**Product**
Automatic sample changer for a laboratory density meter or refractometer. It holds 30 closed vials, feeds them to the meter one by one, and cleans the line in between.

**Who needs it, and why**
- Makers of density meters sell it with their own instruments to oil, flavour and chemical laboratories, where a technician now injects each sample by hand.
- 150 a year.

**Must fit**
- 20 mL glass vials, 27 mm across and 60 mm high with cap; caps 26 mm across, silicone septum. 30 filled vials weigh 1.2 kg.
- Two 500 mL solvent bottles, 89 mm across, GL45.
- Meter: 3 mm tube, 0.3 m away; RS-232; its closed waste bottle.
- 100–240 V mains.

**Targets**
- Samples up to 1,000 mPa·s, at least 2.5 mL a minute.
- Piercing takes up to 45 N, withdrawal 20 N. Vials stay put; no septum crumbs in the sample.
- From rinsing to the next sample within 10 s.
- Bench space 700 × 600 × 550 mm high, loading included; at most 20 kg.
- The loaded rack comes out whole, without tools.
- A worn needle is changed without realignment.
- 15,000 samples a year for five years.

**Safety and environment**
- IEC 61010-1. No finger reaches the moving needle; opening its protection, or one key, stops all drives without software.
- Solvent leaks or a broken vial must not wet mains parts.

**Cost**
- Works cost €2,400; tooling €8,000 in all.

**Maker**
- An instrument builder with machining, sheet-metal, welding, printing and assembly shops, and suppliers for castings, mouldings, coatings, springs, glass and electronics.

# The design

**What the brief loads**

The needle meets 45 N going in and 20 N coming out. I size the lift for 60 N, since a dry septum or a badly seated cap will ask more. That force acts 175 mm from the table's axis and well ahead of the tower. The line carries thick oil one minute and solvent the next, so the liquid line is stainless steel and PTFE. The O-rings of port and air head are FKM. A second pair in FFKM has to replace them where acetone is the solvent; it isn't in the parts list yet.

**A ring of vials, with the electronics beside it**

A 5 × 6 grid takes less bench, but needs two long axes besides the lift. A turntable needs one motor, and brings every vial to one place. Either needs a guard over the whole rack. Thirty stations on a 350 mm circle lie 36.6 mm apart, which leaves 9 mm of metal between the 27.6 mm holes.

Electronics under the table would save width, but would lie under every spill. They go into a console on the left. The bottles stand behind the table, where the depth allows it.

**Getting from rinse port to vial**

A rinse station on the table would need solvent and waste hoses on a turning part. So the port stands still, 46 mm from the sampling vial, and the needle crosses. A belt-driven cross slide would pass its play on to the needle. A crank of 23 mm radius does not: both working places are its sideways dead centres, where 1° of backlash moves the needle 0.004 mm sideways.

The crank's pin carries a vertical riser through a slider on two level 4 mm rods, so the needle stays plumb. The port is as high as a capped vial, so one 69 mm stroke serves both. A longer stroke would raise the hose loop by as much.

**Lift**

A Tr8x2 screw needs 60 N × 2 mm / (2π × 0.35) = 0.055 N m, against the motor's 0.12 N m holding torque. At 25 mm/s, with 2 s for the crank's half turn, the change takes 2.76 + 2 + 2.76 = 7.5 s. A 1 mm lead at the same motor speed would need 13 s. The 5° thread angle also holds the carriage without a brake when the supply drops.

The needle stands 116 mm ahead of the screw, so the 9 mm ball rail takes 60 N × 116 mm = 7.0 N m, a load for the 40 mm long block, which is rated at about 18 N m static. The 10 mm aluminium frame plate runs down into the console as a leg, which is bolted to the rear wall and stayed to the right one.

**Transfer**

At the dead centres the thrust has its full lever: 60 N × 23 mm = 1.4 N m. A 0.12 N m stepper with a 27:1 gearbox gives 2.6 N m at its peak, and 1.8 is the rating. The crank has two 6801 bearings of its own. With the riser 26.5 mm ahead of the front bearing and 9.5 mm between centres, the front one sees about 230 N. They take the thrust off the gearbox's shaft.

**Table**

The vials have 1.2 kg × 0.175² = 0.037 kg m², and the discs add about 0.03. Reaching 30° a second in 0.1 s asks 0.35 N m. A 42 mm stepper through 15:90 teeth is rated at 1 N m, and makes a station exactly 40 full steps; direct drive would give 6⅔. One step is 0.9 mm at the vial, while the septum leaves the needle 4.9 mm each side.

Two 6002 bearings carry the spindle. The rack's 2 mm bottom disc would dish beyond the 96 mm platter under the needle, so an acetal anvil backs it, 0.3 mm below the station.

**Rack**

Three aluminium discs weigh about 1.7 kg; steel would make that 5 kg, every time the rack is lifted. The spindle's tip centres it, and a knurled pin clocks and clamps it. With the pin out, the rack slides 55 mm to the right, clear of guard and stripper, and lifts by its handle.

**Needle and liquids**

An open tube would punch plugs from the septum. The inner needle therefore ends in a closed pencil point with a side eye. Round it lies a short air needle, in a sprung head. The spring gives 2.8 N/mm × 12 mm = 34 N on cap or port. If piercing asks more than 37 N, the head meets its stop and is driven solid. A fixed blade over the vial's shoulder strips the vial off.

Suction can give 0.7 bar at most from this pump, and draws bubbles. I push the sample with dried air, limited to 1.4 bar. Needle and stem resist like 0.33 m of 2 mm hose, and 0.6 m of real hose follows: π × 140,000 × 0.001⁴ / (8 × 1 × 0.93) m³/s, or 3.5 mL a minute. A second pump head, which shares no air with the first, draws solvent through the port into the waste bottle.

**How it is made**

A mould for a console of this size would cost more than the whole tooling budget. So the case is 1.5 mm DC01, lasered, folded and powder coated, with 0.6 mm reliefs where bends meet. Round parts are turned and the few complex blocks milled. The guard is 2 mm polycarbonate, bent hot over a form. Motors, rail, bearings, pump, valves and supply are catalogue items.

**Cables and hoses**

Table leads run inside the tray, and tower leads down the column. The carriage's leads hang in a free loop; its 3.5 mm switch leads roll at 29 mm radius or more, over 8 diameters. Hoses are 3 × 2 PTFE, the drain 8 × 6. A milled pan under the port drains to a can behind the console, and a sloping roof covers the inlet and the supply. With the console's rear foot on its left, the supply would stick out 1 mm on the right, where the well stops the roof. So the foot's nut stands behind the supply, whose middle is 1.5 mm right of the roof's. The roof is 111 mm wide and the supply 97, which leaves 7 − 1.5 = 5.5 mm of overhang on the right and 8.5 on the left, less 0.1 for the slope, and 6.5 in front.

**Assembly and service**

Base, deck, tower, well and rack are built aside and then joined. The crank slips into its bearings by hand and is bonded, so no press force crosses the balls. For a needle change, a set screw in a notch of the stem returns the air head to its place and angle.

**Check against the brief**

The model that follows doesn't have the rack's cover and the guard's roof yet, which are to keep fingers from the needle. They hold up its release.

- Vials, bottles, tube, serial and mains connections: met, with 27.6 mm holes for the vials, 90 mm for the bottles, 3 mm unions, a D-sub 9 socket and a 100–240 V supply.
- 2.5 mL a minute at 1,000 mPa·s: 3.5 calculated without the meter's cell and outlet, which may resist like 0.39 m of 2 mm hose; to be worked out for the meter, then tested.
- Piercing 45 N: not shown. It asks 0.041 N m, but at 25 mm/s the motor turns at 750 rpm, where it gives less than its holding torque. Its torque curve must cover that, or the needle must pierce more slowly. Withdrawal at 20 N with the vial held down, and freedom from crumbs: to be tested.
- Change within 10 s: 7.5 s plus ramps, to be tested.
- Space: met as drawn, to be checked again with the rack's cover and the guard's roof. About 620 mm wide with the rack slid out, 505 deep with hoses, which leaves 95 for the drain can, and 485 high with the needle at the top of its arch.
- Mass: about 15 kg estimated, to be weighed.
- Rack out whole without tools: met. The pin turns by hand, and the slid rack clears the guard by 5 mm; once lifted, it goes a little further right, past the guard's knob.
- Needle change without realignment: met by the notched seats: play in the guide moves the point 0.3 mm, and the port leaves it 1.75 mm each side.
- Five years' life: to be tested, above all lead nut, port seal and needle.
- Stop without software: to be tested on the finished board. The key and the guard's switch clear a latch that drops the motor supply.
- No finger at the needle: missed. The guard is open below for the vials and above for the hoses: at an empty station a finger fits under it, and a hand reaches in from the top. A clear cover round the whole rack and the port must close the gap below, lifted off by hand and with a switch in series with the guard's; it may push the bottles back into the drain can's 95 mm. The guard itself must get a roof over the hose loop, which has 65 mm left under the 550. How the cover meets the tower, and how the moving hoses leave the roof, has to be worked out.
- IEC 61010-1: to be tested, and not passed until both gaps are dealt with.
- Mains parts dry: to be tested, with the roof 5 mm or more past the supply on every side. Liquid that reaches the lead-in window of the rack's bottom disc can still drip onto the table drive; a raised rim round the window has to be added.
- Cost: not costed. The parts list has to be priced for 150 a year, against €2,400 each and €8,000 for tooling. Folded sheet, catalogue drives and the absence of moulds serve it.

Two more trade-offs: the side eye leaves nearly 5 mL in each vial, and a sample of 50,000 mPa·s would creep at about 4 mL an hour.

design.py (build123d, millimetres) builds the pieces and their assembly, and ends with product, the parts list, where each made piece names the folder of its shop programs. Its other words: bodies: what moves as one, the first standing still; joins: how the copies of a body hold; joints: a tree, each at 0 in the pose drawn; after: joints that move first; holds_by: the pair that keeps a setting, or hand, or load; stops: copies that meet at the end of a range; loops: pins that close a linkage; couples: gears, screws, belts and cables; followers: pushed along until they touch; springs: their two ends; cables: drawn only; order: each copy with the way it comes from, and how far; show: about six seconds of the product at work; comes_out: pulls right out; bends: pressed aside as the other moves; in_place: wound, tied or threaded where it sits; carries: the load of its use; yearly: how many are made in a year; spec: the ratings, loads, sizes and flows of such a product; drives: what moves each axis; tools: tool points with their payload; unit: two parts of one bought reducer or screw. Part 1 of 5:

FILE: design.py
"""Multiple sample changer for a density meter: a table of 30 vials, and a needle that arches between a rinse port and the vial."""

import math

from build123d import *


CUT = Mode.SUBTRACT
PITCH = {2.5: 0.45, 3: 0.5, 4: 0.7, 5: 0.8, 6: 1}
CLEAR = {2.5: 2.9, 3: 3.4, 4: 4.5, 5: 5.5, 6: 6.6}
ADJUST, WASHER_T = 5, 0.5  # a hole in which an M3 screw under its washer is set 1 each way
T, BEND = 1.5, 1.5  # sheet of the case, and its inside bend radius
FOLD = T + BEND
GAP = 0.2  # between the flanges of a corner
RELIEF = 0.6  # two bends that meet leave a small notch at the corner
LEAD_IN = 0.3
PCB = 1.6

# Console
CON_L, CON_R, CON_F, CON_B = -369, -194, -197, 93.5
FLOOR, BAND, SKIRT, SLOPE_FOOT, CON_TOP = 12, 104, 94, 113, 211
SLOPE = 45
SLOPE_TOP = CON_F + (CON_TOP - SLOPE_FOOT) / math.tan(math.radians(SLOPE))
SLOPE_LENGTH = (CON_TOP - SLOPE_FOOT) / math.sin(math.radians(SLOPE))
LID_L, LID_R, LID_LAP = -360, -259, 18
WELL_L, WELL_F, WELL_Z = -249, -72, 112  # the recess for tower and rinse port
WALL_L, WALL_R, WALL_B = CON_L + T, CON_R - T, CON_B - T
FLOOR_TOP = FLOOR + T
LEFT_FLANGE_TOP, RIGHT_WALL_TOP = 34, 108
SHIELD_F, SHIELD_B, SHIELD_Z, SHIELD_OUT, SHIELD_LIP = -144, 0, 84, -178, 5
FOOT_D, FOOT_X, FOOT_Y = 16, -354, (-177, 84.5)  # the rear one's nut stands behind the supply
FAN, FAN_DEEP, FAN_HOLES, FAN_GUARD, FAN_Y, FAN_Z = 60, 15, 50, 7, -112, 49
ROOF_X, ROOF_Z, ROOF_W, ROOF_DEEP, ROOF_FALL = -307.5, 118, 111, 118, 2  # it sheds spills to the left of the mains parts
ROOF_LIP, ROOF_FLANGE, ROOF_HOLES = 8, 16, [(-40, 9.5), (40, 9.5)]
GASKET_T, GASKET_SQUEEZE, GASKET_LAP, BEAD = 3, 1, 2, 4  # closed-cell foam under the column, and the sealant in the well's corner

# Drip pan, about the rinse port's axis
PAN_HALF, PAN_F, PAN_B, PAN_H, PAN_WALL, PAN_CORNER = 26, -69, 23, 16, 2, 2.7
PAN_FLOOR, PAN_SEAT, SUMP_B, GUTTER_W, GUTTER_B = 5, 10, -20, 6, 14
DRAIN_Z, DRAIN_D, BARB_THREAD, BARB_HEX, BARB_L = 7.3, 8, 5, 4, 16
BLIND_NUT_L = 7

# Panel, measured up the slope from its foot
OVERLAY_W, OVERLAY_H, OVERLAY_S, OVERLAY_T = 92, 101, 72, 0.5
WINDOW_W, WINDOW_H, WINDOW_S = 78, 18, 102
KEY_W, KEY_H, KEY_PITCH, KEY_S, KEY_PLAY = 22, 15, (24.2, 17.5), 56.5, 0.6
MEMBRANE_T, KEY_CROWN = 0.15, 180  # a key's crowned top touches the film only in its middle
PANEL_DEEP, PANEL_W, PANEL_H = 16, 122, 102
PANEL_HOLES = [(x, s) for x in (-41.5, 41.5) for s in (27, 76)]
LCD_W, LCD_H, LCD_HOLES, LCD_BEZEL, LCD_SPACER = 116, 37, (108, 29), (97, 29, 9.3), 3  # 20 x 2 character module
PANEL_PLUG = (53, 50)

# Base
BASE_BOTTOM, BASE_TOP, TRAY_HALF = 13, 53, 81
ANGLE_T, ANGLE_H, ANGLE_LEGS = 3, 33, (50, 26)  # in the tray's corners at the console
POST_D, POST_CIRCLE, POST_FLATS, POST_FLAT_Z, POST_TURN = 19, 122, 17, (6, 16), 30
POSTS = [(POST_CIRCLE * math.cos(math.radians(a)), POST_CIRCLE * math.sin(math.radians(a))) for a in (-60, 60, 180)]
TUBE_W, TUBE_WALL, TUBE_R, TUBE_F = 20, 2, 3, -120
TUBE_X = POST_CIRCLE / 2
TRAY_R = TUBE_X - TUBE_W / 2
SLEEVE_D, SLEEVE_L, SLEEVE_STUD, SLEEVE_FLATS = 13, 28, 11, 11
LEVEL_FOOT_D, LEVEL_FOOT_H = 24, 35
SLOT_COVER, SLOT_COVER_AT, SLOT_COVER_T = (14, 60), (-184, 7), 1
LEAD_SLOT, SLOT_COVER_HOLES = (8, 34), [(-3, -24), (-3, 24)]  # through it the table's leads are guided into the console's bush
SPANNER_WINDOW, SPANNER_SHIFT, SPANNER_Z = (30, 17, 4.5), 4, 24.5  # in the tube's outer wall, for lock nut and sleeve

# Bottle stand
STAND_L, STAND_R, STAND_F, STAND_B, STAND_TOP, STAND_SHELF, STAND_SOLE = -130, 81, 197, 297, 142, 96, 3
BOTTLE_X, BOTTLE_Y, BOTTLE_D, BOTTLE_H = (-77, 28), 247, 89, 180
NECK_D, BOTTLE_CAP_D, BOTTLE_CAP_H, CAP_DISH, NIPPLE_H = 45, 48, 28, (30, 0.8), 9  # GL45
TAG_W, TAG_H, TAG_T, TAG_TURN, TAG_LEAN, RING_D, RING_WIRE = 24, 50, 2.5, (30, 34), 9, 31, 1

# Table drive
DECK_Z, DECK_T = 94, 4
DECK_TOP = DECK_Z + DECK_T
BEARING = (15, 32, 9)  # 6002
BEARING_SPAN, BEARING_TIGHT, BEARING_SLIP, PLATTER_TIGHT = 30, 0.01, 0.02, 0.05
HOUSING_D, HOUSING_PILOT, HOUSING_FLANGE, HOUSING_FLANGE_T, HOUSING_CIRCLE = 40, 38, 60, 6, 25
HOUSING_H = BEARING_SPAN + BEARING[2]
SPINDLE_COLLAR, SPINDLE_SEAT, SPINDLE_TIP, SPINDLE_TIP_H, SPINDLE_CONE = 3, 18, 10, 8, 3
PLATTER_D, PLATTER_T, HUB_D, PULLEY_CIRCLE = 96, 5, 25, 21
INDEX_D, INDEX_T, INDEX_NOTCH, HOME_R = 93, 1, (1.5, 2.5), 42
BELT_PITCH, BELT_W, BELT_T, TEETH = 2, 6, 0.8, (15, 90)
PULLEY_D = [n * BELT_PITCH / math.pi for n in TEETH]
PULLEY_W, MOTOR_Y = 9, 104.8  # a 320 mm belt, long enough to pass over the platter
BELT_GUARD_HALF, BELT_GUARD_Y, BELT_GUARD_H, BELT_GUARD_FOOT, BELT_GUARD_NOTCH = 24, (45.5, 128), 16.5, 13, 18
ANVIL_X, ANVIL_D, ANVIL_GAP = -179, 10, 0.3
REST_X, REST_Y = 110, 40  # two more anvils carry the rack where it is set down, also with all its vials on one side
ANVILS = [(ANVIL_X, 0), (REST_X, -REST_Y), (REST_X, REST_Y)]

# Rack
STATIONS, VIAL_CIRCLE, RACK_D, VIAL_HOLE = 30, 175, 386, 27.6
STATION = 360 / STATIONS
DISC_T, RACK_Z, LOWER_GAP, UPPER_GAP = 2, 117, 15, 18
MIDDLE_Z = RACK_Z + DISC_T + LOWER_GAP
TOP_Z = MIDDLE_Z + DISC_T + UPPER_GAP
RACK_TOP = TOP_Z + DISC_T
SPACER_D, SPACER_CIRCLE, INNER_SPACER = 6, 168, (-43, 30)
RIM_SPACERS = [(SPACER_CIRCLE * math.cos(math.radians(a)), SPACER_CIRCLE * math.sin(math.radians(a))) for a in range(6, 360, 60)]
SPACERS = [*RIM_SPACERS, INNER_SPACER]
RACK_SLIDE = 55  # the rack is set down this far to the right, on the platter and the two right anvils, clear of guard and stripper, and is pushed home level
VEE_W, VEE_L, VEE_FLANKS, VEE_THROAT = 44, 70, (6, 40), SPINDLE_TIP + GAP  # the window that leads it onto the spindle's tip, and stops it there
PILLAR_D, PILLAR_TIP, PILLAR_FOOT, PILLAR_OUT = 22, 19, 16, 8
PIN_X, PIN_D, PIN_TOP, PIN_HOLE, PIN_KNURL, PIN_THREAD, PIN_RELIEF = 38, 9, 172, 14, 12, 4, 1.1
HANDLE_D, HANDLE_SPAN, HANDLE_H, HANDLE_R = 7, 100, 38, 11
FERRULE_D, FERRULE_H, FERRULE_SEAT = 14, 5, 2
VIAL_D, VIAL_H, VIAL_BODY, VIAL_NECK, VIAL_THREAD, VIAL_WALL, SAMPLE_H = 27, 57, 38, 19.5, 22, 1.3, 31  # neck 22-400
CAP_D, CAP_H, CAP_ROOF, SEPTUM_D, SEPTUM_SUNK = 26, 13, 3, 13, 0.6
VIAL_Z = RACK_Z + DISC_T
CAP_TOP = VIAL_Z + VIAL_H + CAP_ROOF
PLATTER_Z = RACK_Z - PLATTER_T
PULLEY_Z = PLATTER_Z - PULLEY_W
INDEX_Z = PULLEY_Z - INDEX_T

# Tower
TOW_L, TOW_R, TOW_BOTTOM, TOW_TOP, COLUMN_R = -245, -145, 201, 387, -205
FACE_Y, SEAM_Y, TOW_B = 25.5, 83.5, 185
SHOULDER_R, CHIN_R = 20, 13.5
COLUMN_FOOT = WELL_Z + GASKET_T - GASKET_SQUEEZE
ARCH_R, ARCH_Z, SLOT_W, SLOT_FOOT = 23, 296, 8.5, 222
ARCH_X = -VIAL_CIRCLE - ARCH_R
NEEDLE_X = ARCH_X - ARCH_R
GUARD_T, GUARD_Y, GUARD_B, GUARD_BOTTOM, GUARD_TOP = 2, -5, 58, 182, 367
GUARD_R = (TOW_R - TOW_L) / 2 + 0.1
GUARD_PIN_Y, GUARD_PIN_Z, GUARD_PIN_D, KNOB_Z, KNOB_D, KNOB_H, KNOB_SHANK = 50, (228, 353), 4, 332, 12.5, 15, 6
GUARD_HOOK, GUARD_SHOULDER, HOOD_SCREW_Z = 5, 3, (250, 355)
MICRO, MICRO_HOLES, MICRO_BUSH = (15.9, 27.8, 10.3), (10.3, 22.2), (5, 8)  # the guard's V3 micro switch, and the tapped studs that it stands on
LEVER_L, LEVER_SWING = 20, 6  # the switch opens 0.6 before the roller is right out, and keeps 1 of overtravel once it has pushed the guard's flank out against the pin's head
ROLLER_D, ROLLER_AT, ROLLER_Z, ROLLER_WINDOW = 4.8, (-12.1, 9.4), GUARD_BOTTOM + 2, (7, 20)  # the guard presses the roller in only once it has dropped into its hooks
STRIP_POST, STRIP_POST_Z, STRIP_Z, STRIP_F, STRIP_NECK = 10, (150, 188), 163, -30, 15
STRIP_R, STRIP_FLARE = 186, (8, 20)  # the blade is set to its radius against a vial; both its ends lead in

# Lift
FRAME_Y, FRAME_T, FRAME_FOOT = 82, 10, 17
FRAME_B, LEG_R = FRAME_Y + FRAME_T, COLUMN_R - T - 0.1
STAY_D, STAY_L, STAY_Z = 9, WALL_R - T - LEG_R, (38, 84)  # they lead the needle's thrust from the leg into the right wall and the tray
POST_Z = 250
LIFT = (SLOT_FOOT + 5 - POST_Z, ARCH_Z - POST_Z)
RAIL_X, RAIL_Z, RAIL_L, RAIL_W, RAIL_H, RAIL_PITCH, RAIL_HOLES = -223, 285.5, 115, 9, 6.5, 20, 6  # MGN9 rail
BLOCK_Z, BLOCK_L, BLOCK_W, BLOCK_H, BLOCK_HOLES, BLOCK_THREAD = 273, 40, 20, 10, (15, 16), 3  # MGN9H block, M3 x 3 deep
SCREW_X, SCREW_Y, SCREW_D, SCREW_L, LEAD = -175, 116, 8, 100, 2  # Tr8x2
NUT_FLANGE, NUT_FLANGE_T, NUT_D, NUT_L, NUT_CIRCLE = 22, 3.5, 10.2, 10, 8
BRACKET_T, BRACKET_Z, BRACKET_HALF, BRACKET_FOOT = 3, 235, 21, 205
ARM_Z, ARM_W, ARM_H, ARM_HEAD, FIN_T, FIN_OUT = 273, 16, 12, 24, 1.5, 17
BUMPER_D, BUMPER_H, OVERRUN = 8, 3, 0.5
HARNESS_HOLE, HARNESS_D, HARNESS_Y, HANGER = (-231.5, 213), 15, 55, (-229, 313)
SLACK_Y, SLACK_Z = 164, 270  # the rear leg and the centre of the hanging loop, in which the carriage's leads roll at 8 diameters' radius or more
TIE_W, TIE_T, HANGER_TIE, MOTOR_TIE, MOTOR_LEAD = 2.5, 0.8, 46, 44, 4.2  # cable ties, how far behind the hanger's foot and the transfer motor's face they lie, and the room for that motor's lead

# Carriage and cross slide
CARRIAGE_B = FRAME_Y - BLOCK_H
CARRIAGE_T, CARRIAGE_HALF, CARRIAGE_BOTTOM, CARRIAGE_TOP, CARRIAGE_TAB = 8, 44, 255, 294, (16, 327)
CARRIAGE_F = CARRIAGE_B - CARRIAGE_T
CRANK_Z, CRANK_T, CRANK_R, CRANK_FLAT, CRANK_PIN, CRANK_PIN_L = 297, 7, 28, 7.5, 5, 28
CRANK_COLLAR, CRANK_RECESS, CRANK_ACCESS, CRANK_KEY = (14, 1), 9, 6, (2, 4)  # keyway DIN 6885 for a 6 mm shaft: its width, and its floor from the axis
CRANK_BEARING, CRANK_SPAN, CRANK_GROOVE = (12, 21, 5), 9.5, 11.5  # 6801, and a DIN 471 groove
CASE_D, CASE_DEEP, CASE_NOSE, CASE_BORE = 38, 11, 25, 19  # the crank's housing
SWITCH_D, SWITCH_L, SWITCH_OUT, SWITCH_ANGLE = 5, 26, 0.5, 26  # M5 x 0.5 proximity switches; the crank's flat uncovers one at each end of the arch
ROD_D, ROD_Y, ROD_Z, ROD_SPAN = 4, 50, 274, 24
BALL_BUSH_D, BALL_BUSH_L = 8, 12  # LM4UU
EAR_T, EAR_DEEP, EAR_H, EAR_SCREWS = 8, 20, 36, 8
SLIDER_W, SLIDER_B, SLIDER_H, SLIDER_SLOT = 25, 55, 36, 7
RISER_D, RISER_Y, RISER_Z = 10, 40, (242, 303)
NEEDLE_POST_D, NEEDLE_POST_Y, NEEDLE_POST_FLAT, NEEDLE_POST_NOTCH = 6, (11, 43), 2.5, 3.5  # its ends seat on the floors of holder and riser
REAM_STOCK, REAM_SHORT = 0.2, 0.5  # what a reamer takes out, and how far it stops short of a floor
RUNNING, TIGHT = 0.05, 0.025  # play of a running fit, interference of a press fit

# Needle head, about the needle's axis
HOLDER_W, HOLDER_F, HOLDER_B, HOLDER_BOTTOM, HOLDER_TOP = 20, -8, 20, 244, 258
UPRIGHT_W, UPRIGHT_F, UPRIGHT_TOP, GUIDE_T, GUIDE_TOP = 10, 9, 284, 2, 298
LOOP_T, LOOP_H, LOOP_Y, LOOP_Z, LOOP_SCREW_Y = 1, 6, -28, 254, 5
AIR_LEAN, AIR_BEND, HEAD_FACET = 45, 25, 3.5  # the air hose turns upright in one bend, below the loop, and slides through it clear
NEEDLE_HUB_D, NEEDLE_HUB_H, NEEDLE_FLANGE, NEEDLE_FLANGE_T = 8, 33, 16, 2.5
STEM_D, STEM_BORE, STEM_TRAVEL, STEM_LAP, STEM_SEAT, STEM_FLAT, STEM_NOTCH = 4, 1.6, 6, 6, 9, 1.6, 3.5
STEM_GUIDE_D, STEM_GUIDE_L, SLIP = 5, 34, 0.1  # the guide lies inside the spring; the play of a brazed, glued or slipped-on seat
HEAD_W, HEAD_F, HEAD_B, HEAD_Z, HEAD_H, HEAD_BEVEL, HEAD_PORT, HEAD_SCREW_Z = 16, -17, 7, 197, 19, 9, 3.7, 15.5
INNER_D, INNER_WALL, INNER_OUT, INNER_LAP = 2, 0.25, 52.5, 3  # the point stays 5 off a vial's floor, and 2 off an empty station
POINT_L, POINT_CONE, POINT_TIP, POINT_LAP, INNER_EYE, INNER_EYE_Z = 3.3, 3, 0.2, 1.2, 1.3, 2  # a closed pencil point with a side eye parts the septum, and cuts no plug
OUTER_D, OUTER_WALL, OUTER_OUT, OUTER_SEAT = 3.2, 0.35, 10.5, 2
NOSE_L, NOSE_CONE, NOSE_LIP, NOSE_BEVEL, OUTER_EYE, OUTER_EYE_Z = 3.8, 3, 0.1, (0.25, 0.5), 0.8, 4.3  # the outer needle tapers down onto the inner one, and lets its air out sideways
SPRING_D, SPRING_WIRE, SPRING_COILS, SPRING_FREE = 7.2, 1, 13, 35
SPRING_L = HOLDER_BOTTOM - HEAD_Z - HEAD_H
HEAD_SEAL, HEAD_SEAL_ROOM = (2, 1), (3.6, 1.5)  # O-ring round the inner needle, squeezed by a fifth
FITTING_D, FITTING_H, FITTING_THREAD, TUBE_D = 8.5, 20, 6, 3  # M6 fitting that seals at its shoulder, for PTFE tube 3 x 2
PORT_D, PORT_FLANGE, PORT_FLANGE_T, PORT_BORE, PORT_FLOOR, PORT_SCREWS, PORT_INLET, PORT_SPOT = 22, 38, 4, 5.5, 3.5, 15, 50, (10, 1.3)
O_RING, LIP_ROOT, LIP_H, LIP_ANGLE = (8, 1.5), 7.2, 1.25, 30  # the ring is stretched 4% under a dovetail lip, and the air head squeezes it by a sixth
PORT_H = CAP_TOP - WELL_Z - PAN_SEAT

# Bought units; a stepper has side, length, hole pitch, screw, and its shaft's length and diameter
TABLE_MOTOR, LIFT_MOTOR, CRANK_MOTOR = (42.3, 34, 31, 3, 18, 5), (35.2, 28, 26, 3, SCREW_L, SCREW_D), (28, 86, 23, 2.5, 18, 6)  # NEMA 17, 14, and 11 with its gearbox
GEARBOX = (6, 35)
MOTOR_PILOT, SHAFT_FLAT, MOTOR_CORNER = 22, 2, 1 / 14
SENSOR_HOLES, SENSOR_TAB = [(3.5, -6.5), (3.5, 6.5)], 3
MAIN_W, MAIN_H, MAIN_HOLES, MAIN_STANDOFF = 130, 100, (120, 90), 8
SUPPLY, SUPPLY_HOLES = (97, 99, 30), [(0, -27.5), (0, 27.5)]
PUMP_HOLES = [(x, y) for x in (-28, 28) for y in (-14, 14)]
PUMP_AXIS, PUMP_HEAD, PUMP_TOP, PUMP_PORTS, NIPPLE_OUT = 30, (22, 48), 56, (35, 9), 9
MANIFOLD, GALLERY_X, GALLERY_L, MANIFOLD_HOLES = (30, 90, 15), -6, (50, 34), [(8, -35), (8, 35)]  # one gallery for the pump's air, one for the dryer's
MANIFOLD_PORTS = (-34, 30, -17, 0, 15)  # valves for sampling, drying and letting off, the pressure sensor, and the pump's dry air
VALVE_HOLES, JUNCTION_HOLES = [(-7.5, -7.5), (7.5, 7.5)], [(-6, -6), (6, 6)]
VENT_HOLES, VENT_NIPPLES, NIPPLE_D = [(0, -8), (0, 8)], [(-7, 0), (7, 0)], 6
INLET_BODY, INLET_HOLES, SERIAL_BODY, SERIAL_HOLES = (47, 27), [(-29, 0), (29, 0)], (19, 11), [(-12.5, 0), (12.5, 0)]
CARTRIDGE_D, CARTRIDGE_L, CARTRIDGE_OFF, TRAP_PORTS, UNION_D = 30, 66, 5, [(-7, 0), (7, 0)], 8
CLIP_T, CLIP_HOLES, PUSH_IN_H = 2, [(0, -5), (0, 5)], 11
BUSH_HOLE, HARNESS_BUSH_HOLE = 14, 18  # no finger passes the two small ones
CLINCH, RIVET_NUT = {3: (4.2, 6.3, 1.5), 4: (5.4, 7.9, 2)}, (6, 10)  # hole, body and height of a clinch nut; hole and length of an M4 rivet nut
STUD_FLANGE, STUD_L, LUG_T = 0.8, 10, 1.6
VENT, VENT_PITCH, VENT_COUNT, VENT_AT = (3, 14), 9, 10, (-312, 103)
MAIN_PLUGS = {"supply": (-46, 42), "pump": (-32, 42), "serial": (-20, 42), "table motor": (-4, 42), "lift motor": (14, 42), "transfer motor": (32, 42), "fan": (47, 42),
              "air valve 1": (-57, 28), "air valve 2": (-57, 20), "let-off valve": (-57, 12), "solvent valve 1": (-57, 4), "solvent valve 2": (-57, -4), "vent valve": (-57, -12),
              "station": (56, 28), "home": (56, 18), "bottom": (56, 8), "top": (56, -2), "crank left": (56, -12), "crank right": (56, -22), "pressure": (56, -32), "panel": (20, -42), "guard": (36, -42)}


# Places. A fastener's place is the middle of the face that its head bears on, with z out of the work.

WAYS = {"+X": (1, 0, 0), "-X": (-1, 0, 0), "+Y": (0, 1, 0), "-Y": (0, -1, 0), "+Z": (0, 0, 1), "-Z": (0, 0, -1)}
FLIP = Rot(180, 0, 0)


def spot(way, level, a, b):
    """A place on the face at level that looks that way; a and b are the two other coordinates."""
    origin = {"X": (level, a, b), "Y": (a, level, b), "Z": (a, b, level)}[way[1]]
    return Location(Plane(origin, x_dir=(0, 1, 0) if way[1] == "X" else (1, 0, 0), z_dir=WAYS[way]))


def spots(way, level, points):
    return [spot(way, level, *p) for p in points]


def grid(w, h, x=0, y=0):
    return [(x + i * w / 2, y + j * h / 2) for i in (-1, 1) for j in (-1, 1)]


def ring(r, count, start=0):
    return [(r * math.cos(math.radians(start + 360 * k / count)), r * math.sin(math.radians(start + 360 * k / count))) for k in range(count)]


def on(places, inner):
    """The inner places, as they lie on each of the places."""
    return [p * q for p in places for q in inner]


def sunk(places, depth, flip=False):
    return on(places, [Pos(0, 0, -depth) * (FLIP if flip else Pos())])


def seen(origin, places):
    """The places in the coordinates of a piece that stands at origin."""
    return on([origin.inverse()], places)


PANEL = Pos((CON_L + CON_R) / 2, CON_F, SLOPE_FOOT) * Rot(SLOPE, 0, 0)
KEYS = [(i * KEY_PITCH[0], KEY_S + j * KEY_PITCH[1]) for j in (1, 0, -1) for i in (-1, 0, 1)]
AT_KEYS = on([PANEL], spots("+Z", -PANEL_DEEP, KEYS))
AT_PANEL_BOARD = PANEL * Pos(0, 0, -PANEL_DEEP - PCB)
AT_DISPLAY = PANEL * Pos(0, WINDOW_S, -PANEL_DEEP)
AT_MAIN = Pos(-287, -135, FLOOR + MAIN_STANDOFF)
AT_SUPPLY, AT_PUMP, AT_MANIFOLD = Pos(-306, 30, FLOOR_TOP), Pos(-312, -52, FLOOR_TOP), Pos(-230, 0, FLOOR_TOP)
AT_PORTS = on([AT_MANIFOLD], spots("+Z", MANIFOLD[2], [(GALLERY_X, y) for y in MANIFOLD_PORTS]))
GALLERY_ENDS = [spot(way, s * MANIFOLD[1] / 2, GALLERY_X, MANIFOLD[2] / 2) for way, s in (("-Y", -1), ("+Y", 1))]
RELIEF_PORT = spot("-X", -MANIFOLD[0] / 2, -27, MANIFOLD[2] / 2 + 0.5)
AT_FAN, AT_FAN_GUARD = spot("-X", WALL_R - T, FAN_Y, FAN_Z), spot("+X", WALL_R, FAN_Y, FAN_Z)
AT_INLET, AT_SERIAL = spot("+Y", CON_B, -326, 70), spot("+Y", CON_B, -270, 62)
AT_EARTH, AT_BOND = spot("-Y", CON_B, -278, 84), spot("-X", WALL_R, 52, 52)  # the mains' own earth stud, and the one for the covers
AT_WELD_STUDS = [spot("-X", WELL_L - T, 20, 180), spot("+X", WALL_L, 19, 130), spot("-Z", CON_TOP - T, -325, 9)]  # inside well, cover and lid
AT_LUGS = sunk([AT_EARTH, AT_BOND], -T) + sunk(AT_WELD_STUDS, -STUD_FLANGE)
AT_ROOF = Pos(ROOF_X, WALL_B, ROOF_Z) * Rot(0, -ROOF_FALL, 0)
AT_CLIPS = spots("+Y", CON_B, [(-345, 152), ((TOW_L + COLUMN_R) / 2, 62)])  # dryer and trap hang outside the rear wall
AT_DRYER, AT_TRAP = [Pos(p.position + Vector(0, CARTRIDGE_D / 2 + CARTRIDGE_OFF, 0)) for p in AT_CLIPS]
AT_VENT_VALVE = spot("+Y", WALL_B, -290, 152)
AT_UNIONS = [*spots("+Y", CON_B, [(-255, 102), (-255, 84), (-316, 174)]), spot("+Y", TOW_B, -224, 350)]  # dry air, let-off, exhaust, sample
AT_BUSHES = [spot("-X", WALL_R - T, 0, 33), spot("+Z", BASE_TOP, -35, 45), spot("+Z", WELL_Z, HARNESS_HOLE[0], HARNESS_Y)]
AT_FEET = spots("-Z", FLOOR, [(FOOT_X, y) for y in FOOT_Y])
AT_SLEEVES = [Pos(x, y, BASE_TOP - wall - SLEEVE_L) for (x, y), wall in zip(POSTS, (TUBE_WALL, TUBE_WALL, T))]
AT_ANGLES = [Pos(WALL_R + T, s * (TRAY_HALF - T), (BASE_BOTTOM + BASE_TOP) / 2) * turn for s, turn in ((-1, Pos()), (1, FLIP))]
AT_SLOT_COVER = Pos(*SLOT_COVER_AT, BASE_TOP)
AT_TUBE = Pos(TUBE_X, 0, (BASE_BOTTOM + BASE_TOP) / 2)
AT_DECK, AT_HOUSING, AT_PLATTER = Pos(0, 0, DECK_Z), Pos(0, 0, DECK_TOP - HOUSING_H), Pos(0, 0, PLATTER_Z)
AT_BEARINGS = [AT_HOUSING, AT_HOUSING * Pos(0, 0, BEARING_SPAN)]
AT_TABLE_MOTOR = Pos(0, MOTOR_Y, DECK_Z)
AT_VIALS = [Pos(x, y, VIAL_Z) for x, y in ring(VIAL_CIRCLE, STATIONS, 180)]
AT_BOTTLES = [Pos(x, BOTTLE_Y, STAND_SHELF) for x in BOTTLE_X]
AT_RINGS = [p * Rot(0, 0, a) * Pos(0, 4.5 - RING_D / 2, BOTTLE_H + RING_WIRE / 2) for p, a in zip(AT_BOTTLES, TAG_TURN)]
AT_TAGS = on(AT_RINGS, [Pos(0, -RING_D / 2, 0) * Rot(-TAG_LEAN, 0, 0)])
AT_RAIL, AT_BLOCK = spot("-Y", FRAME_Y, RAIL_X, RAIL_Z), spot("-Y", FRAME_Y, RAIL_X, BLOCK_Z)
AT_LIFT_MOTOR, AT_ARM = Pos(SCREW_X, SCREW_Y, BRACKET_Z), Pos(SCREW_X, SCREW_Y, ARM_Z - ARM_H / 2)
ARM_WINDOW = (ARM_Z - ARM_H / 2 + LIFT[0] - OVERRUN - BUMPER_H, ARM_Z + ARM_H / 2 + LIFT[1] + OVERRUN + BUMPER_H)
AT_BUMPERS = [spot(way, z, SCREW_X, FRAME_Y + FRAME_T / 2) for way, z in zip(("-Z", "+Z"), ARM_WINDOW)]
AT_CARRIAGE = spot("-Y", CARRIAGE_B, ARCH_X, CRANK_Z)
AT_CRANK, AT_CRANK_MOTOR = AT_CARRIAGE * Pos(0, 0, CARRIAGE_T), AT_CARRIAGE * Pos(0, 0, -CASE_DEEP)
AT_CRANK_BEARINGS = sunk([AT_CRANK], CRANK_BEARING[2]) + sunk([AT_CRANK], CRANK_BEARING[2] + CRANK_SPAN)
AT_EARS = [Pos(ARCH_X + s * (CARRIAGE_HALF - EAR_T / 2), CARRIAGE_F - EAR_DEEP / 2, ROD_Z) for s in (-1, 1)]
AT_RODS = spots("+X", ARCH_X - CARRIAGE_HALF, [(ROD_Y, ROD_Z + s * ROD_SPAN / 2) for s in (-1, 1)])
AT_SLIDER, AT_RISER, AT_NEEDLE_POST = Pos(NEEDLE_X, RISER_Y, ROD_Z), Pos(NEEDLE_X, RISER_Y, RISER_Z[0]), spot("+Y", NEEDLE_POST_Y[0], NEEDLE_X, POST_Z)
AT_BALL_BUSHES = [spot(way, NEEDLE_X + s * SLIDER_W / 2, ROD_Y, z) for way, s in (("+X", -1), ("-X", 1)) for z in (ROD_Z - ROD_SPAN / 2, ROD_Z + ROD_SPAN / 2)]
AT_SWITCHES = [AT_CRANK * Rot(0, 0, a) * Pos(0, ARCH_R, SWITCH_OUT) * Rot(0, 0, -a) for a in (SWITCH_ANGLE, -SWITCH_ANGLE)]
AT_HOLDER, AT_HEAD, AT_NEEDLE_HUB = Pos(NEEDLE_X, 0, HOLDER_BOTTOM), Pos(NEEDLE_X, 0, HEAD_Z), Pos(NEEDLE_X, 0, HOLDER_TOP)
AT_GUIDE = spot("-Y", UPRIGHT_F, NEEDLE_X, HOLDER_TOP)
AIR_PORT = Pos(0, HEAD_F + HEAD_BEVEL - HEAD_PORT, HEAD_H - HEAD_PORT) * Rot(AIR_LEAN, 0, 0)
AT_PAN, AT_PORT = Pos(NEEDLE_X, 0, WELL_Z), Pos(NEEDLE_X, 0, WELL_Z + PAN_SEAT)
DRAIN = spot("+Y", PAN_B, PAN_HALF - PAN_WALL - GUTTER_W / 2, DRAIN_Z)
PORT_SIDE = spot("-Y", PORT_SPOT[1] - PORT_D / 2, 0, PORT_INLET)
AT_FITTINGS = [AT_NEEDLE_HUB * Pos(0, 0, NEEDLE_HUB_H), AT_HEAD * AIR_PORT, AT_PORT * PORT_SIDE]
AT_STRIP_POST = Pos(COLUMN_R + STRIP_POST / 2, FACE_Y + T + STRIP_POST / 2, STRIP_POST_Z[0])
AT_SENSORS = [Rot(0, 0, 180) * Pos(INDEX_D / 2 + 5, 0, DECK_TOP), Rot(0, 0, 240) * Pos(HOME_R + 7, 0, DECK_TOP),
              *spots("+Y", FRAME_B, [(SCREW_X + FIN_OUT + 3, ARM_Z + z) for z in LIFT])]
AT_VALVES = spots("+Y", TOW_B - T, [(-168, 345), (-168, 262)])
AT_JUNCTION = spot("+Y", TOW_B - T, -226, 262)
AT_SPACERS = spots("-Y", FRAME_Y, [(ARCH_X - 27, 367), (ARCH_X + 29, 367), (ARCH_X - 21, 211), (ARCH_X + 29, 211), (ARCH_X - 6, 226), (ARCH_X + 6, 226)])
SPACER_L = FRAME_Y - FACE_Y - T
AT_HANGER = spot("+Y", FRAME_B, *HANGER)
AT_GUARD_PINS = [spot(way, x, GUARD_PIN_Y, z) for way, x in (("-X", TOW_L), ("+X", TOW_R)) for z in GUARD_PIN_Z]
AT_KNOB = spot("+X", TOW_R + 0.1 + GUARD_T, GUARD_PIN_Y, KNOB_Z)
AT_GUARD_SWITCH = spot("+Y", FACE_Y + T + MICRO_BUSH[1], (TOW_L + TOW_R) / 2 - GUARD_R + ROLLER_D / 2 - ROLLER_AT[0], ROLLER_Z + ROLLER_AT[1])
TUBE_HOLES, GROMMET_D = spots("-X", TOW_L, [(130, 350), (114, 340)]), 6
RINSE_HOLE = spot("-Z", TOW_BOTTOM, COLUMN_R + 5.5, 150)

COVER_LEFT = spots("-X", CON_L, [(-165, 25), (-50, 25), (65, 25), (80, 185)])
COVER_RIGHT = spots("+X", CON_R, [(-175, 100), (-90, 100)])
SKIRT_SCREWS = spots("+X", CON_R, [(-45, 100), (60, 100)])
LID_SCREWS = spots("+Y", CON_B + T, [(LID_L + 15, CON_TOP - 11), (LID_R - 15, CON_TOP - 11)])
SHIELD_SCREWS = spots("+X", WALL_R + T, [(SHIELD_F + 14, SHIELD_Z + 6), (SHIELD_B - 14, SHIELD_Z + 6)])
TRAY_SCREWS = spots("-X", WALL_R - T, grid(128, 20, 0, 33))
TUBE_SCREWS = spots("-X", TRAY_R - T, [(-55, 33), (55, 33)])
SADDLE_SCREWS = spots("-Y", -TRAY_HALF, [(-178, 41), (-21, 24)])
AT_SADDLES = sunk(SADDLE_SCREWS[:1], T + ANGLE_T, True) + sunk(SADDLE_SCREWS[1:], T, True)
SLOT_COVER_SCREWS = on([AT_SLOT_COVER], spots("+Z", SLOT_COVER_T, SLOT_COVER_HOLES))
STAND_SCREWS = spots("+Z", BASE_TOP + T, [(TUBE_X, BOTTLE_Y + s * 18) for s in (-1, 1)])
SHELF_SCREWS = [spots(way, x, [(BOTTLE_Y + s * 35, STAND_SHELF - 11) for s in (-1, 1)]) for way, x in (("-X", STAND_L), ("+X", STAND_R))]
AT_PADS = spots("+Z", STAND_SOLE, [(STAND_L + 12, BOTTLE_Y + s * 38) for s in (-1, 1)])
LEG_SCREWS = spots("+Y", CON_B, grid(22, 155, (TOW_L + COLUMN_R) / 2, 107))
TIE_SCREWS = spots("+Y", CON_B, [((TOW_L + COLUMN_R) / 2 + s * 9, WELL_Z - 8.5) for s in (-1, 1)])
STAY_SCREWS = spots("+X", WALL_R, [(FRAME_Y + FRAME_T / 2, z) for z in STAY_Z])
MAIN_SCREWS = on([AT_MAIN], spots("+Z", PCB, grid(*MAIN_HOLES)))
PANEL_SCREWS = on([AT_PANEL_BOARD], spots("-Z", 0, PANEL_HOLES))
DISPLAY_SCREWS = on([AT_DISPLAY], spots("-Z", -PCB, grid(*LCD_HOLES)))
FLOOR_SCREWS = on([AT_SUPPLY], spots("-Z", -T, SUPPLY_HOLES)) + on([AT_PUMP], spots("-Z", -T, PUMP_HOLES))
MANIFOLD_SCREWS = on([AT_MANIFOLD], spots("-Z", -T, MANIFOLD_HOLES))
FAN_SCREWS = on([AT_FAN_GUARD], spots("+Z", 3, grid(FAN_HOLES, FAN_HOLES)))
SOCKET_SCREWS = on([AT_INLET], spots("+Z", 2, INLET_HOLES)) + on([AT_SERIAL], spots("+Z", 2, SERIAL_HOLES))
CLIP_SCREWS = [on([p], spots("+Z", CLIP_T, CLIP_HOLES)) for p in AT_CLIPS]
ROOF_SCREWS = on([AT_ROOF], spots("+Y", T, ROOF_HOLES))
VENT_SCREWS = on([AT_VENT_VALVE], spots("+Z", T, VENT_HOLES))
DECK_SCREWS = spots("+Z", DECK_TOP, POSTS)
HOUSING_SCREWS = spots("-Z", DECK_Z - HOUSING_FLANGE_T, ring(HOUSING_CIRCLE, 4, 45))
TABLE_MOTOR_SCREWS = on([AT_TABLE_MOTOR], spots("+Z", DECK_T, grid(TABLE_MOTOR[2], TABLE_MOTOR[2])))
PULLEY_SCREWS = spots("-Z", INDEX_Z, ring(PULLEY_CIRCLE, 3, 60))
BELT_GUARD_SCREWS = spots("+Z", DECK_TOP + T, [(s * (BELT_GUARD_HALF + BELT_GUARD_FOOT - 4.5), MOTOR_Y - 6) for s in (-1, 1)])
ANVIL_SCREWS = spots("-Z", DECK_Z, ANVILS)
SENSOR_SCREWS = [on([p], spots("+Z", SENSOR_TAB, SENSOR_HOLES)) for p in AT_SENSORS]
RACK_UPPER_SCREWS, RACK_LOWER_SCREWS = spots("+Z", RACK_TOP, SPACERS), spots("-Z", RACK_Z, RIM_SPACERS)
HANDLE_SCREWS = spots("-Z", TOP_Z, [(0, s * HANDLE_SPAN / 2) for s in (-1, 1)])
RAIL_POINTS = [(0, (k - (RAIL_HOLES - 1) / 2) * RAIL_PITCH) for k in range(RAIL_HOLES)]
RAIL_SCREWS = on([AT_RAIL], spots("+Z", RAIL_H - 3.5, RAIL_POINTS))
BLOCK_SCREWS = on([AT_BLOCK], spots("+Z", BLOCK_H + 5.5, grid(*BLOCK_HOLES)))
CRANK_MOTOR_SCREWS = on([AT_CARRIAGE], spots("+Z", 5, grid(CRANK_MOTOR[2], CRANK_MOTOR[2])))
ARM_SCREWS = spots("-Y", CARRIAGE_B - 5, [(SCREW_X + s * ARM_W / 4, ARM_Z) for s in (-1, 1)])
EAR_POINTS = [(0, s * EAR_SCREWS / 2) for s in (-1, 1)]
EAR_BOLTS = on(AT_EARS, spots("-Y", -EAR_DEEP / 2, EAR_POINTS))
NUT_SCREWS = on([AT_ARM], spots("+Z", ARM_H, ring(NUT_CIRCLE, 2)))
LIFT_MOTOR_SCREWS = on([AT_LIFT_MOTOR], spots("+Z", BRACKET_T + WASHER_T, grid(LIFT_MOTOR[2], LIFT_MOTOR[2])))
BRACKET_SCREWS = spots("-Y", FRAME_Y, [(SCREW_X - 8, 220), (SCREW_X + 15, 220)])
FACE_SCREWS, TONGUE_SCREWS = sunk(AT_SPACERS[:4], -SPACER_L - T - 0.5), sunk(AT_SPACERS[4:], -SPACER_L - T)
HOOD_SCREWS = [spots(way, x, [(FRAME_Y + 6, z) for z in HOOD_SCREW_Z]) for way, x in (("-X", TOW_L), ("+X", TOW_R))]
VALVE_SCREWS = on(AT_VALVES, spots("+Z", T, VALVE_HOLES)) + on([AT_JUNCTION], spots("+Z", T, JUNCTION_HOLES))
MICRO_EYES = spots("+Z", MICRO[2], grid(*MICRO_HOLES)[1:3])
GUARD_SWITCH_SCREWS = on([AT_GUARD_SWITCH], MICRO_EYES)
STRIP_POST_SCREWS = on([AT_STRIP_POST], spots("+X", STRIP_POST / 2, [(0, 6), (0, 27)]))
STRIPPER_SCREWS = on([AT_STRIP_POST], spots("-Y", -STRIP_POST / 2 - T - WASHER_T, [(0, 22), (0, 32)]))
PORT_BOLTS = on([AT_PORT], spots("+Z", PORT_FLANGE_T + 0.5, ring(PORT_SCREWS, 2)))
GUIDE_SCREWS = on([AT_GUIDE], spots("+Z", GUIDE_T, [(0, 8), (0, 20)]))
LOOP_SCREWS = [spots(way, NEEDLE_X + s * (HOLDER_W / 2 + LOOP_T), [(LOOP_SCREW_Y, LOOP_Z)]) for way, s in (("-X", -1), ("+X", 1))]
HOLDER_SCREW = spots("+X", NEEDLE_X + NEEDLE_POST_FLAT + 6, [(HOLDER_B - 5, POST_Z)])
RISER_SCREW = spots("-Z", POST_Z - NEEDLE_POST_FLAT - 5, [(NEEDLE_X, RISER_Y)])
HEAD_SCREW = on([AT_HEAD], spots("+X", STEM_FLAT + 6, [(0, HEAD_SCREW_Z)]))
MOTOR_PULLEY_SCREW = spots("+X", SHAFT_FLAT + 4, [(MOTOR_Y, PULLEY_Z - 2.5)])

# Clinch nuts by thread and sheet. Each place lies on the face that the nut's body stands on.
CLINCHED = {
    3: {"Chassis": sunk(COVER_LEFT + COVER_RIGHT + SKIRT_SCREWS + LID_SCREWS + SHIELD_SCREWS, 2 * T, True) + sunk(CLIP_SCREWS[0], CLIP_T + T, True),
        "Splash roof": sunk(ROOF_SCREWS, 2 * T, True),
        "Tray": sunk(SLOT_COVER_SCREWS, SLOT_COVER_T + T, True),
        "Bottle shelf": sunk(sum(SHELF_SCREWS, []), 2 * T, True),
        "Front hood": sunk(AT_GUARD_PINS, T, True) + sunk([AT_KNOB], GUARD_T + 0.1 + T, True) + sunk(STRIP_POST_SCREWS, STRIP_POST + T, True)},
    4: {"Chassis": sunk(AT_FEET, T, True), "Well": sunk(TIE_SCREWS, 2 * T + FRAME_T, True)},
}
AT_BLIND_NUTS = sunk(PORT_BOLTS, WASHER_T + PORT_FLANGE_T + PAN_SEAT + T, True)
AT_RIVET_NUTS = sunk(TUBE_SCREWS + STAND_SCREWS, T)


# Features

def outline(points):
    """A sketch through corners (x, y), or (x, y, radius) where they are rounded."""
    with BuildSketch(mode=Mode.PRIVATE) as sketch:
        Polygon(*[p[:2] for p in points], align=None)
        for x, y, radius in (p for p in points if len(p) > 2):
            fillet(sketch.vertices().sort_by_distance((x, y, 0))[0], radius)
    return sketch.sketch


def folded(points, t=T, radius=BEND):
    """The section of a bent sheet: one face runs through the points, the sheet lies to their left, and a third number is a bend's own inside radius."""
    ways = [(Vector(*b[:2]) - Vector(*a[:2])).normalized() for a, b in zip(points, points[1:])]
    near, far = [], []
    for k, p in enumerate(points):
        a, b = ways[max(k - 1, 0)], ways[min(k, len(ways) - 1)]
        q = Vector(*p[:2]) + Vector(-a.Y - b.Y, a.X + b.X) * (t / (1 + a.dot(b)))
        r, left = p[2] if len(p) > 2 else radius, a.cross(b).Z > 0
        bent = 0 < k < len(points) - 1
        near.append((*p[:2], r + t * left) if bent else p[:2])
        far.append((q.X, q.Y, r + t * (not left)) if bent else (q.X, q.Y))
    return outline(near + far[::-1])


def rounded(w, h, r, points=((0, 0),)):
    with BuildSketch(mode=Mode.PRIVATE) as sketch:
        with Locations(*points):
            RectangleRounded(w, h, r)
    return sketch.sketch


def arch(x, foot, centre, r):
    """An upright band with a half-round top."""
    with BuildSketch(mode=Mode.PRIVATE) as sketch:
        with BuildLine():
            Polyline((x - r, centre), (x - r, foot), (x + r, foot), (x + r, centre))
            ThreePointArc((x + r, centre), (x, centre + r), (x - r, centre))
        make_face()
    return sketch.sketch


def slab(axis, a, b, sketch, mode=Mode.ADD, at=Pos()):
    """Extrudes the sketch along the axis from a to b; it is drawn in the two other coordinates."""
    plane = {"X": Plane.YZ.offset(a), "Y": Plane.XZ.offset(-a), "Z": Plane.XY.offset(a)}[axis]
    way = (at * Pos(WAYS["+" + axis])).position - at.position
    extrude(at * (plane * sketch), amount=abs(b - a), dir=way * math.copysign(1, b - a), mode=mode)


def block(x, y, z, mode=Mode.ADD):
    with Locations((sum(x) / 2, sum(y) / 2, sum(z) / 2)):
        Box(abs(x[1] - x[0]), abs(y[1] - y[0]), abs(z[1] - z[0]), mode=mode)


def boss(d, a, b, places=(Pos(),), mode=Mode.ADD):
    with Locations(*on(places, [Pos(0, 0, (a + b) / 2)])):
        Cylinder(d / 2, abs(b - a), mode=mode)


def drill(places, d, depth, skip=0):
    boss(d, -skip, -skip - depth, places, CUT)


def clinch_holes(sheet):
    for d, seats in CLINCHED.items():
        if sheet in seats:
            drill(seats[sheet], CLINCH[d][0], T)


def tap(places, d, depth, skip=0):
    """A blind thread, with its core hole three pitches deeper."""
    drill(places, d, depth, skip)
    drill(places, d - PITCH[d], 3 * PITCH[d], skip + depth)


def ream(places, d, depth, skip=0):
    """A fitting hole with its lead-in."""
    drill(places, d, depth, skip)
    with Locations(*sunk(places, skip + LEAD_IN / 2)):
        Cone(d / 2, d / 2 + LEAD_IN, LEAD_IN, mode=CUT)


def blind_seat(place, d, depth):
    """A reamed hole with a flat floor to seat on."""
    drill([place], d, depth - REAM_SHORT)
    drill([place], d - REAM_STOCK, depth)


def broken(points):
    """A lathe profile (radius, z) with its chamfers, given as a third number, drawn out."""
    out = []
    for k, p in enumerate(points):
        here = Vector(*p[:2])
        ends = [here + (Vector(*q[:2]) - here).normalized() * p[2] for q in (points[k - 1], points[(k + 1) % len(points)])] if len(p) > 2 else [here]
        out += [(round(q.X, 4), round(q.Y, 4)) for q in ends]
    return out


def turned(points, mode=Mode.ADD):
    revolve(Plane.XZ * outline(broken(points)), Axis.Z, mode=mode)


def spun(points):
    """As turned, with radii at the corners."""
    revolve(Plane.XZ * outline(points), Axis.Z)


def hexagon(across, a, b, mode=Mode.ADD):
    slab("Z", a, b, outline(ring(across / math.sqrt(3), 6)), mode)


# Console. The pieces of the case are drawn in place, so that they share their holes.

def make_chassis():
    left, right, front, back = WALL_L + FOLD + RELIEF, WALL_R - FOLD - RELIEF, CON_F + FOLD + RELIEF, CON_B - FOLD - RELIEF
    low, top = FLOOR + FOLD + RELIEF, CON_TOP - FOLD - GAP
    with BuildPart() as chassis:
        slab("Y", front, back, folded([(WALL_L, LEFT_FLANGE_TOP), (WALL_L, FLOOR), (WALL_R, FLOOR), (WALL_R, RIGHT_WALL_TOP)]))
        slab("X", left, right, folded([(CON_F, BAND - GAP), (CON_F, FLOOR), (CON_B, FLOOR), (CON_B, low)]))
        block((WALL_L + GAP, WALL_R - GAP), (CON_F, CON_F + T), (low, BAND - GAP))
        block((WALL_R - T, WALL_R), (CON_F + T + GAP, WALL_B - GAP), (low, RIGHT_WALL_TOP))
        slab("Y", WALL_B, CON_B, outline([(WALL_L + FOLD, low), (WALL_R - GAP, low), (WALL_R - GAP, WELL_Z - 2), (COLUMN_R, WELL_Z - 2), (COLUMN_R, TOW_BOTTOM - 0.5),
                                          (TOW_L - 0.5, TOW_BOTTOM - 0.5), (TOW_L - 0.5, top), (WALL_L + FOLD, top)]))  # rear wall
        slab("Z", 165, top - FOLD, folded([(left, CON_B), (WALL_L, CON_B), (WALL_L, CON_B - 22)]))
        clinch_holes("Chassis")
        drill(FLOOR_SCREWS + ROOF_SCREWS + VENT_SCREWS + sunk(CLIP_SCREWS[1], CLIP_T) + sunk(FAN_SCREWS, 3) + sunk(SOCKET_SCREWS, 2), CLEAR[3], T)
        drill(on([AT_VENT_VALVE], spots("+Z", T, VENT_NIPPLES)), NIPPLE_D + 0.5, T)
        drill(TRAY_SCREWS + LEG_SCREWS + TIE_SCREWS + STAY_SCREWS + MANIFOLD_SCREWS, CLEAR[4], T)
        drill(MAIN_SCREWS, 4.2, T, PCB + MAIN_STANDOFF - T)  # M3 standoffs
        boss(4, 0, T, [AT_EARTH, AT_BOND], CUT)  # M4 clinch studs
        drill([AT_FAN_GUARD], FAN - 4, T)
        drill(AT_BUSHES[:1], BUSH_HOLE, T)
        drill(AT_UNIONS[:3], UNION_D + GAP, T)
        slab("Z", 0, -T, rounded(INLET_BODY[0] + 0.6, INLET_BODY[1] + 0.6, 1), CUT, AT_INLET)
        slab("Z", 0, -T, rounded(SERIAL_BODY[0] + 0.6, SERIAL_BODY[1] + 0.6, 1), CUT, AT_SERIAL)
        slab("Y", WALL_B, CON_B, rounded(*VENT, 1, [(VENT_AT[0] + (k - (VENT_COUNT - 1) / 2) * VENT_PITCH, VENT_AT[1]) for k in range(VENT_COUNT)]), CUT)
    return chassis.part

def make_console_cover():
    half, drop = (CON_R - CON_L) / 2, FOLD / math.cos(math.radians(SLOPE))
    tangent = FOLD * math.tan(math.radians(SLOPE / 2))
    rim = SLOPE_TOP + FOLD
    with BuildPart() as cover:
        slab("X", CON_L + FOLD + RELIEF, CON_R - FOLD - RELIEF, folded([(SLOPE_TOP + 2 * tangent, CON_TOP), (SLOPE_TOP, CON_TOP), (CON_F, SLOPE_FOOT), (CON_F, BAND)]))
        slab("Y", tangent + RELIEF, SLOPE_LENGTH - tangent - RELIEF, folded([(half, -FOLD - 1), (half, 0), (-half, 0), (-half, -FOLD - 1)]), at=PANEL)
        block((WALL_L + GAP, WALL_R - GAP), (CON_F, CON_F + T), (BAND, SLOPE_FOOT - 2 * tangent))
        block((LID_L + GAP, WALL_R - GAP), (SLOPE_TOP + 2 * tangent, WELL_F), (CON_TOP - T, CON_TOP))
        slab("X", WALL_R, CON_R, outline([(CON_F, SKIRT), (WELL_F, SKIRT), (WELL_F, CON_TOP), (SLOPE_TOP + drop, CON_TOP), (CON_F, SLOPE_FOOT - drop)]))
        slab("X", CON_L, WALL_L, outline([(CON_F, FLOOR), (CON_B, FLOOR), (CON_B, CON_TOP - FOLD), (SLOPE_TOP + drop - FOLD, CON_TOP - FOLD), (CON_F, SLOPE_FOOT - drop)]))
        slab("Y", rim, CON_B, folded([(LID_L, CON_TOP), (CON_L, CON_TOP), (CON_L, CON_TOP - FOLD - 1)]))
        slab("Z", 0, -T, rounded(WINDOW_W + 2, WINDOW_H + 2, 2, [(0, WINDOW_S)]), CUT, PANEL)
        slab("Z", 0, -T, rounded(KEY_W + KEY_PLAY, KEY_H + KEY_PLAY, 1.3, KEYS), CUT, PANEL)
        drill(on([PANEL], spots("+Z", 0, PANEL_HOLES)), 4.2, T)  # M3 standoffs, under the overlay
        drill(COVER_LEFT + COVER_RIGHT, CLEAR[3], T)
    return cover.part


def make_lid_ledge():
    with BuildPart() as ledge:  # spot-welded under the cover's top
        slab("Z", 0, T, rounded(LID_R - LID_L - 6, 26, 2))
    return ledge.part


def make_lid():
    with BuildPart() as lid:
        slab("X", LID_L + 2 * GAP, LID_R - 2 * GAP, folded([(CON_B + T, CON_TOP - LID_LAP), (CON_B + T, CON_TOP), (WELL_F + GAP, CON_TOP)]))
        drill(LID_SCREWS, CLEAR[3], T)
    return lid.part


def make_well():
    leg = (TOW_L + T - 0.1, COLUMN_R - T + 0.1)
    with BuildPart() as well:
        slab("Y", WELL_F + BEND + RELIEF, WALL_B - GAP, folded([(CON_R, SKIRT), (CON_R, WELL_Z), (WELL_L, WELL_Z), (WELL_L, CON_TOP), (LID_R, CON_TOP)]))
        slab("X", WELL_L + BEND + RELIEF, CON_R - FOLD - RELIEF, folded([(WELL_F + 6, WELL_Z), (WELL_F, WELL_Z), (WELL_F, WELL_Z + 6)]))
        block((WELL_L - T, WALL_R - GAP), (WELL_F - T, WELL_F), (WELL_Z + BEND + RELIEF, CON_TOP - T - GAP))
        block((WELL_L - T, WELL_L), (WELL_F + GAP, WELL_F + BEND + RELIEF), (WELL_Z + BEND + RELIEF, CON_TOP - FOLD - RELIEF))
        block(leg, (FRAME_Y - FOLD - T, WALL_B), (WELL_Z - T, WELL_Z), CUT)
        slab("X", leg[0] + 2, leg[1] - 2, folded([(FRAME_Y, WELL_Z - 20), (FRAME_Y, WELL_Z), (FRAME_Y - 6, WELL_Z)]))  # tie to the tower's leg
        drill(SKIRT_SCREWS, CLEAR[3], T)
        clinch_holes("Well")
        drill(AT_BLIND_NUTS, CLINCH[3][0], T)
        drill(AT_BUSHES[2:], HARNESS_BUSH_HOLE, T)
    return well.part


def make_corner_sealant():
    with BuildPart() as bead:  # it fills the bend relief and covers the seam above it
        slab("Z", WELL_Z, CON_TOP - FOLD - RELIEF, outline([(WELL_L, WELL_F), (WELL_L + BEAD, WELL_F), (WELL_L, WELL_F + BEAD)]))
        block((WELL_L - T, WELL_L + FOLD), (WELL_F - T, WELL_F + FOLD), (WELL_Z - T, WELL_Z + FOLD))
        add(make_well(), mode=CUT)
    return bead.part


def make_column_gasket():
    front, back, right, leg = FACE_Y - GASKET_LAP, WALL_B + 2 * GAP, CON_R - FOLD, (TOW_L + T + 0.1 + 2 * GAP, LEG_R - 2 * GAP)
    with BuildPart() as gasket:  # the column's foot squeezes it; it presses on the leg and both walls, and laps out over the rear wall's low end
        slab("Z", WELL_Z, WELL_Z + GASKET_T, outline([(WELL_L, front), (right, front), (right, CON_B + GASKET_LAP), (COLUMN_R - 2 * GAP, CON_B + GASKET_LAP), (COLUMN_R - 2 * GAP, back),
                                                      (leg[1], back), (leg[1], FRAME_Y + 2 * GAP), (leg[0], FRAME_Y + 2 * GAP), (leg[0], back), (WELL_L, back)]))
        boss(HARNESS_BUSH_HOLE + 4, 0, GASKET_T, AT_BUSHES[2:], CUT)
    return gasket.part


PAN_IN, PAN_FRONT = PAN_HALF - PAN_WALL, PAN_F + PAN_WALL
GUTTER_L, DRAIN_BOSS = PAN_IN - GUTTER_W, PAN_IN - GUTTER_W - PAN_WALL
PAN_OUTLINE = [(-PAN_HALF, PAN_F, 5), (PAN_HALF, PAN_F, 5), (PAN_HALF, PAN_B, 1), (-PAN_HALF, PAN_B, 1)]
PAN_BASIN, PAN_SUMP = [[(x, y, PAN_CORNER) for x, y in [(-PAN_IN, PAN_FRONT), (PAN_IN, PAN_FRONT), (PAN_IN, GUTTER_B), (step, GUTTER_B), (step, back), (-PAN_IN, back)]]
                       for step, back in ((DRAIN_BOSS, PAN_B - PAN_WALL), (GUTTER_L, SUMP_B))]
PAN_HOLES = spots("+Z", PAN_SEAT, ring(PORT_SCREWS, 2))


def make_drip_pan():
    with BuildPart() as pan:  # the port stands on its raised seat; what runs over gathers in the sump, and leaves by the gutter and the drain
        slab("Z", 0, PAN_H, outline(PAN_OUTLINE))
        slab("Z", PAN_SEAT, PAN_H, outline(PAN_BASIN), CUT)
        slab("Z", PAN_FLOOR, PAN_SEAT, outline(PAN_SUMP), CUT)
        drill(PAN_HOLES, CLEAR[3], PAN_SEAT)
        tap([DRAIN], 6, PAN_B - GUTTER_B - 1)
    return pan.part


def make_drip_shield():
    with BuildPart() as shield:
        slab("Y", SHIELD_F, SHIELD_B, folded([(SHIELD_OUT + SHIELD_LIP, SHIELD_Z - SHIELD_LIP), (SHIELD_OUT, SHIELD_Z), (WALL_R + T, SHIELD_Z), (WALL_R + T, SKIRT - GAP)]))
        drill(SHIELD_SCREWS, CLEAR[3], T)
    return shield.part


def make_splash_roof():
    half, corner = ROOF_W / 2, FOLD + RELIEF
    with BuildPart() as roof:  # under the lid's seams and the hoses, over supply and inlet
        slab("X", corner - half, half - corner, folded([(-ROOF_DEEP, ROOF_LIP), (-ROOF_DEEP, 0), (0, 0), (0, ROOF_FLANGE)]))
        slab("Y", corner - ROOF_DEEP, -corner, folded([(T - half, T - ROOF_LIP), (T - half, 0), (half, 0), (half, ROOF_LIP)]))
        drill(seen(AT_ROOF, CLINCHED[3]["Splash roof"]), CLINCH[3][0], T)
    return roof.part


def make_membrane():
    with BuildPart() as film:  # the overlay's clear, uncut layer: it seals keys and window
        slab("Z", 0, MEMBRANE_T, rounded(OVERLAY_W, OVERLAY_H, 5, [(0, OVERLAY_S)]))
    return film.part


def make_overlay():
    with BuildPart() as overlay:
        with BuildSketch():
            with Locations((0, OVERLAY_S)):
                RectangleRounded(OVERLAY_W, OVERLAY_H, 5)
            with Locations((0, WINDOW_S)):
                RectangleRounded(WINDOW_W, WINDOW_H, 2, mode=CUT)
            with Locations(*KEYS):
                RectangleRounded(KEY_W + KEY_PLAY, KEY_H + KEY_PLAY, 1.3, mode=CUT)
        extrude(amount=OVERLAY_T)
    return overlay.part


def make_main_board():
    with BuildPart() as board:
        slab("Z", 0, PCB, rounded(MAIN_W, MAIN_H, 2))
        drill(spots("+Z", PCB, grid(*MAIN_HOLES)), 3.2, PCB)
    return board.part


def make_key_board():
    with BuildPart() as board:
        slab("Z", 0, PCB, rounded(PANEL_W, PANEL_H, 2, [(0, OVERLAY_S)]))
        drill(spots("+Z", PCB, PANEL_HOLES + grid(*LCD_HOLES, 0, WINDOW_S)), 3.2, PCB)
    return board.part


def make_manifold():
    w, length, h = MANIFOLD
    with BuildPart() as manifold:
        block((-w / 2, w / 2), (-length / 2, length / 2), (0, h))
        for end, depth in zip(GALLERY_ENDS, GALLERY_L):
            drill([end], 4.2, depth)
        drill([RELIEF_PORT], 4.2, w / 2 + GALLERY_X)
        drill([*GALLERY_ENDS, RELIEF_PORT], 5, 5.5)
        drill(seen(AT_MANIFOLD, AT_PORTS), 4.2, h / 2)
        drill(seen(AT_MANIFOLD, AT_PORTS), 5, 5.5)
        drill(spots("-Z", 0, MANIFOLD_HOLES), 4, h)
    return manifold.part
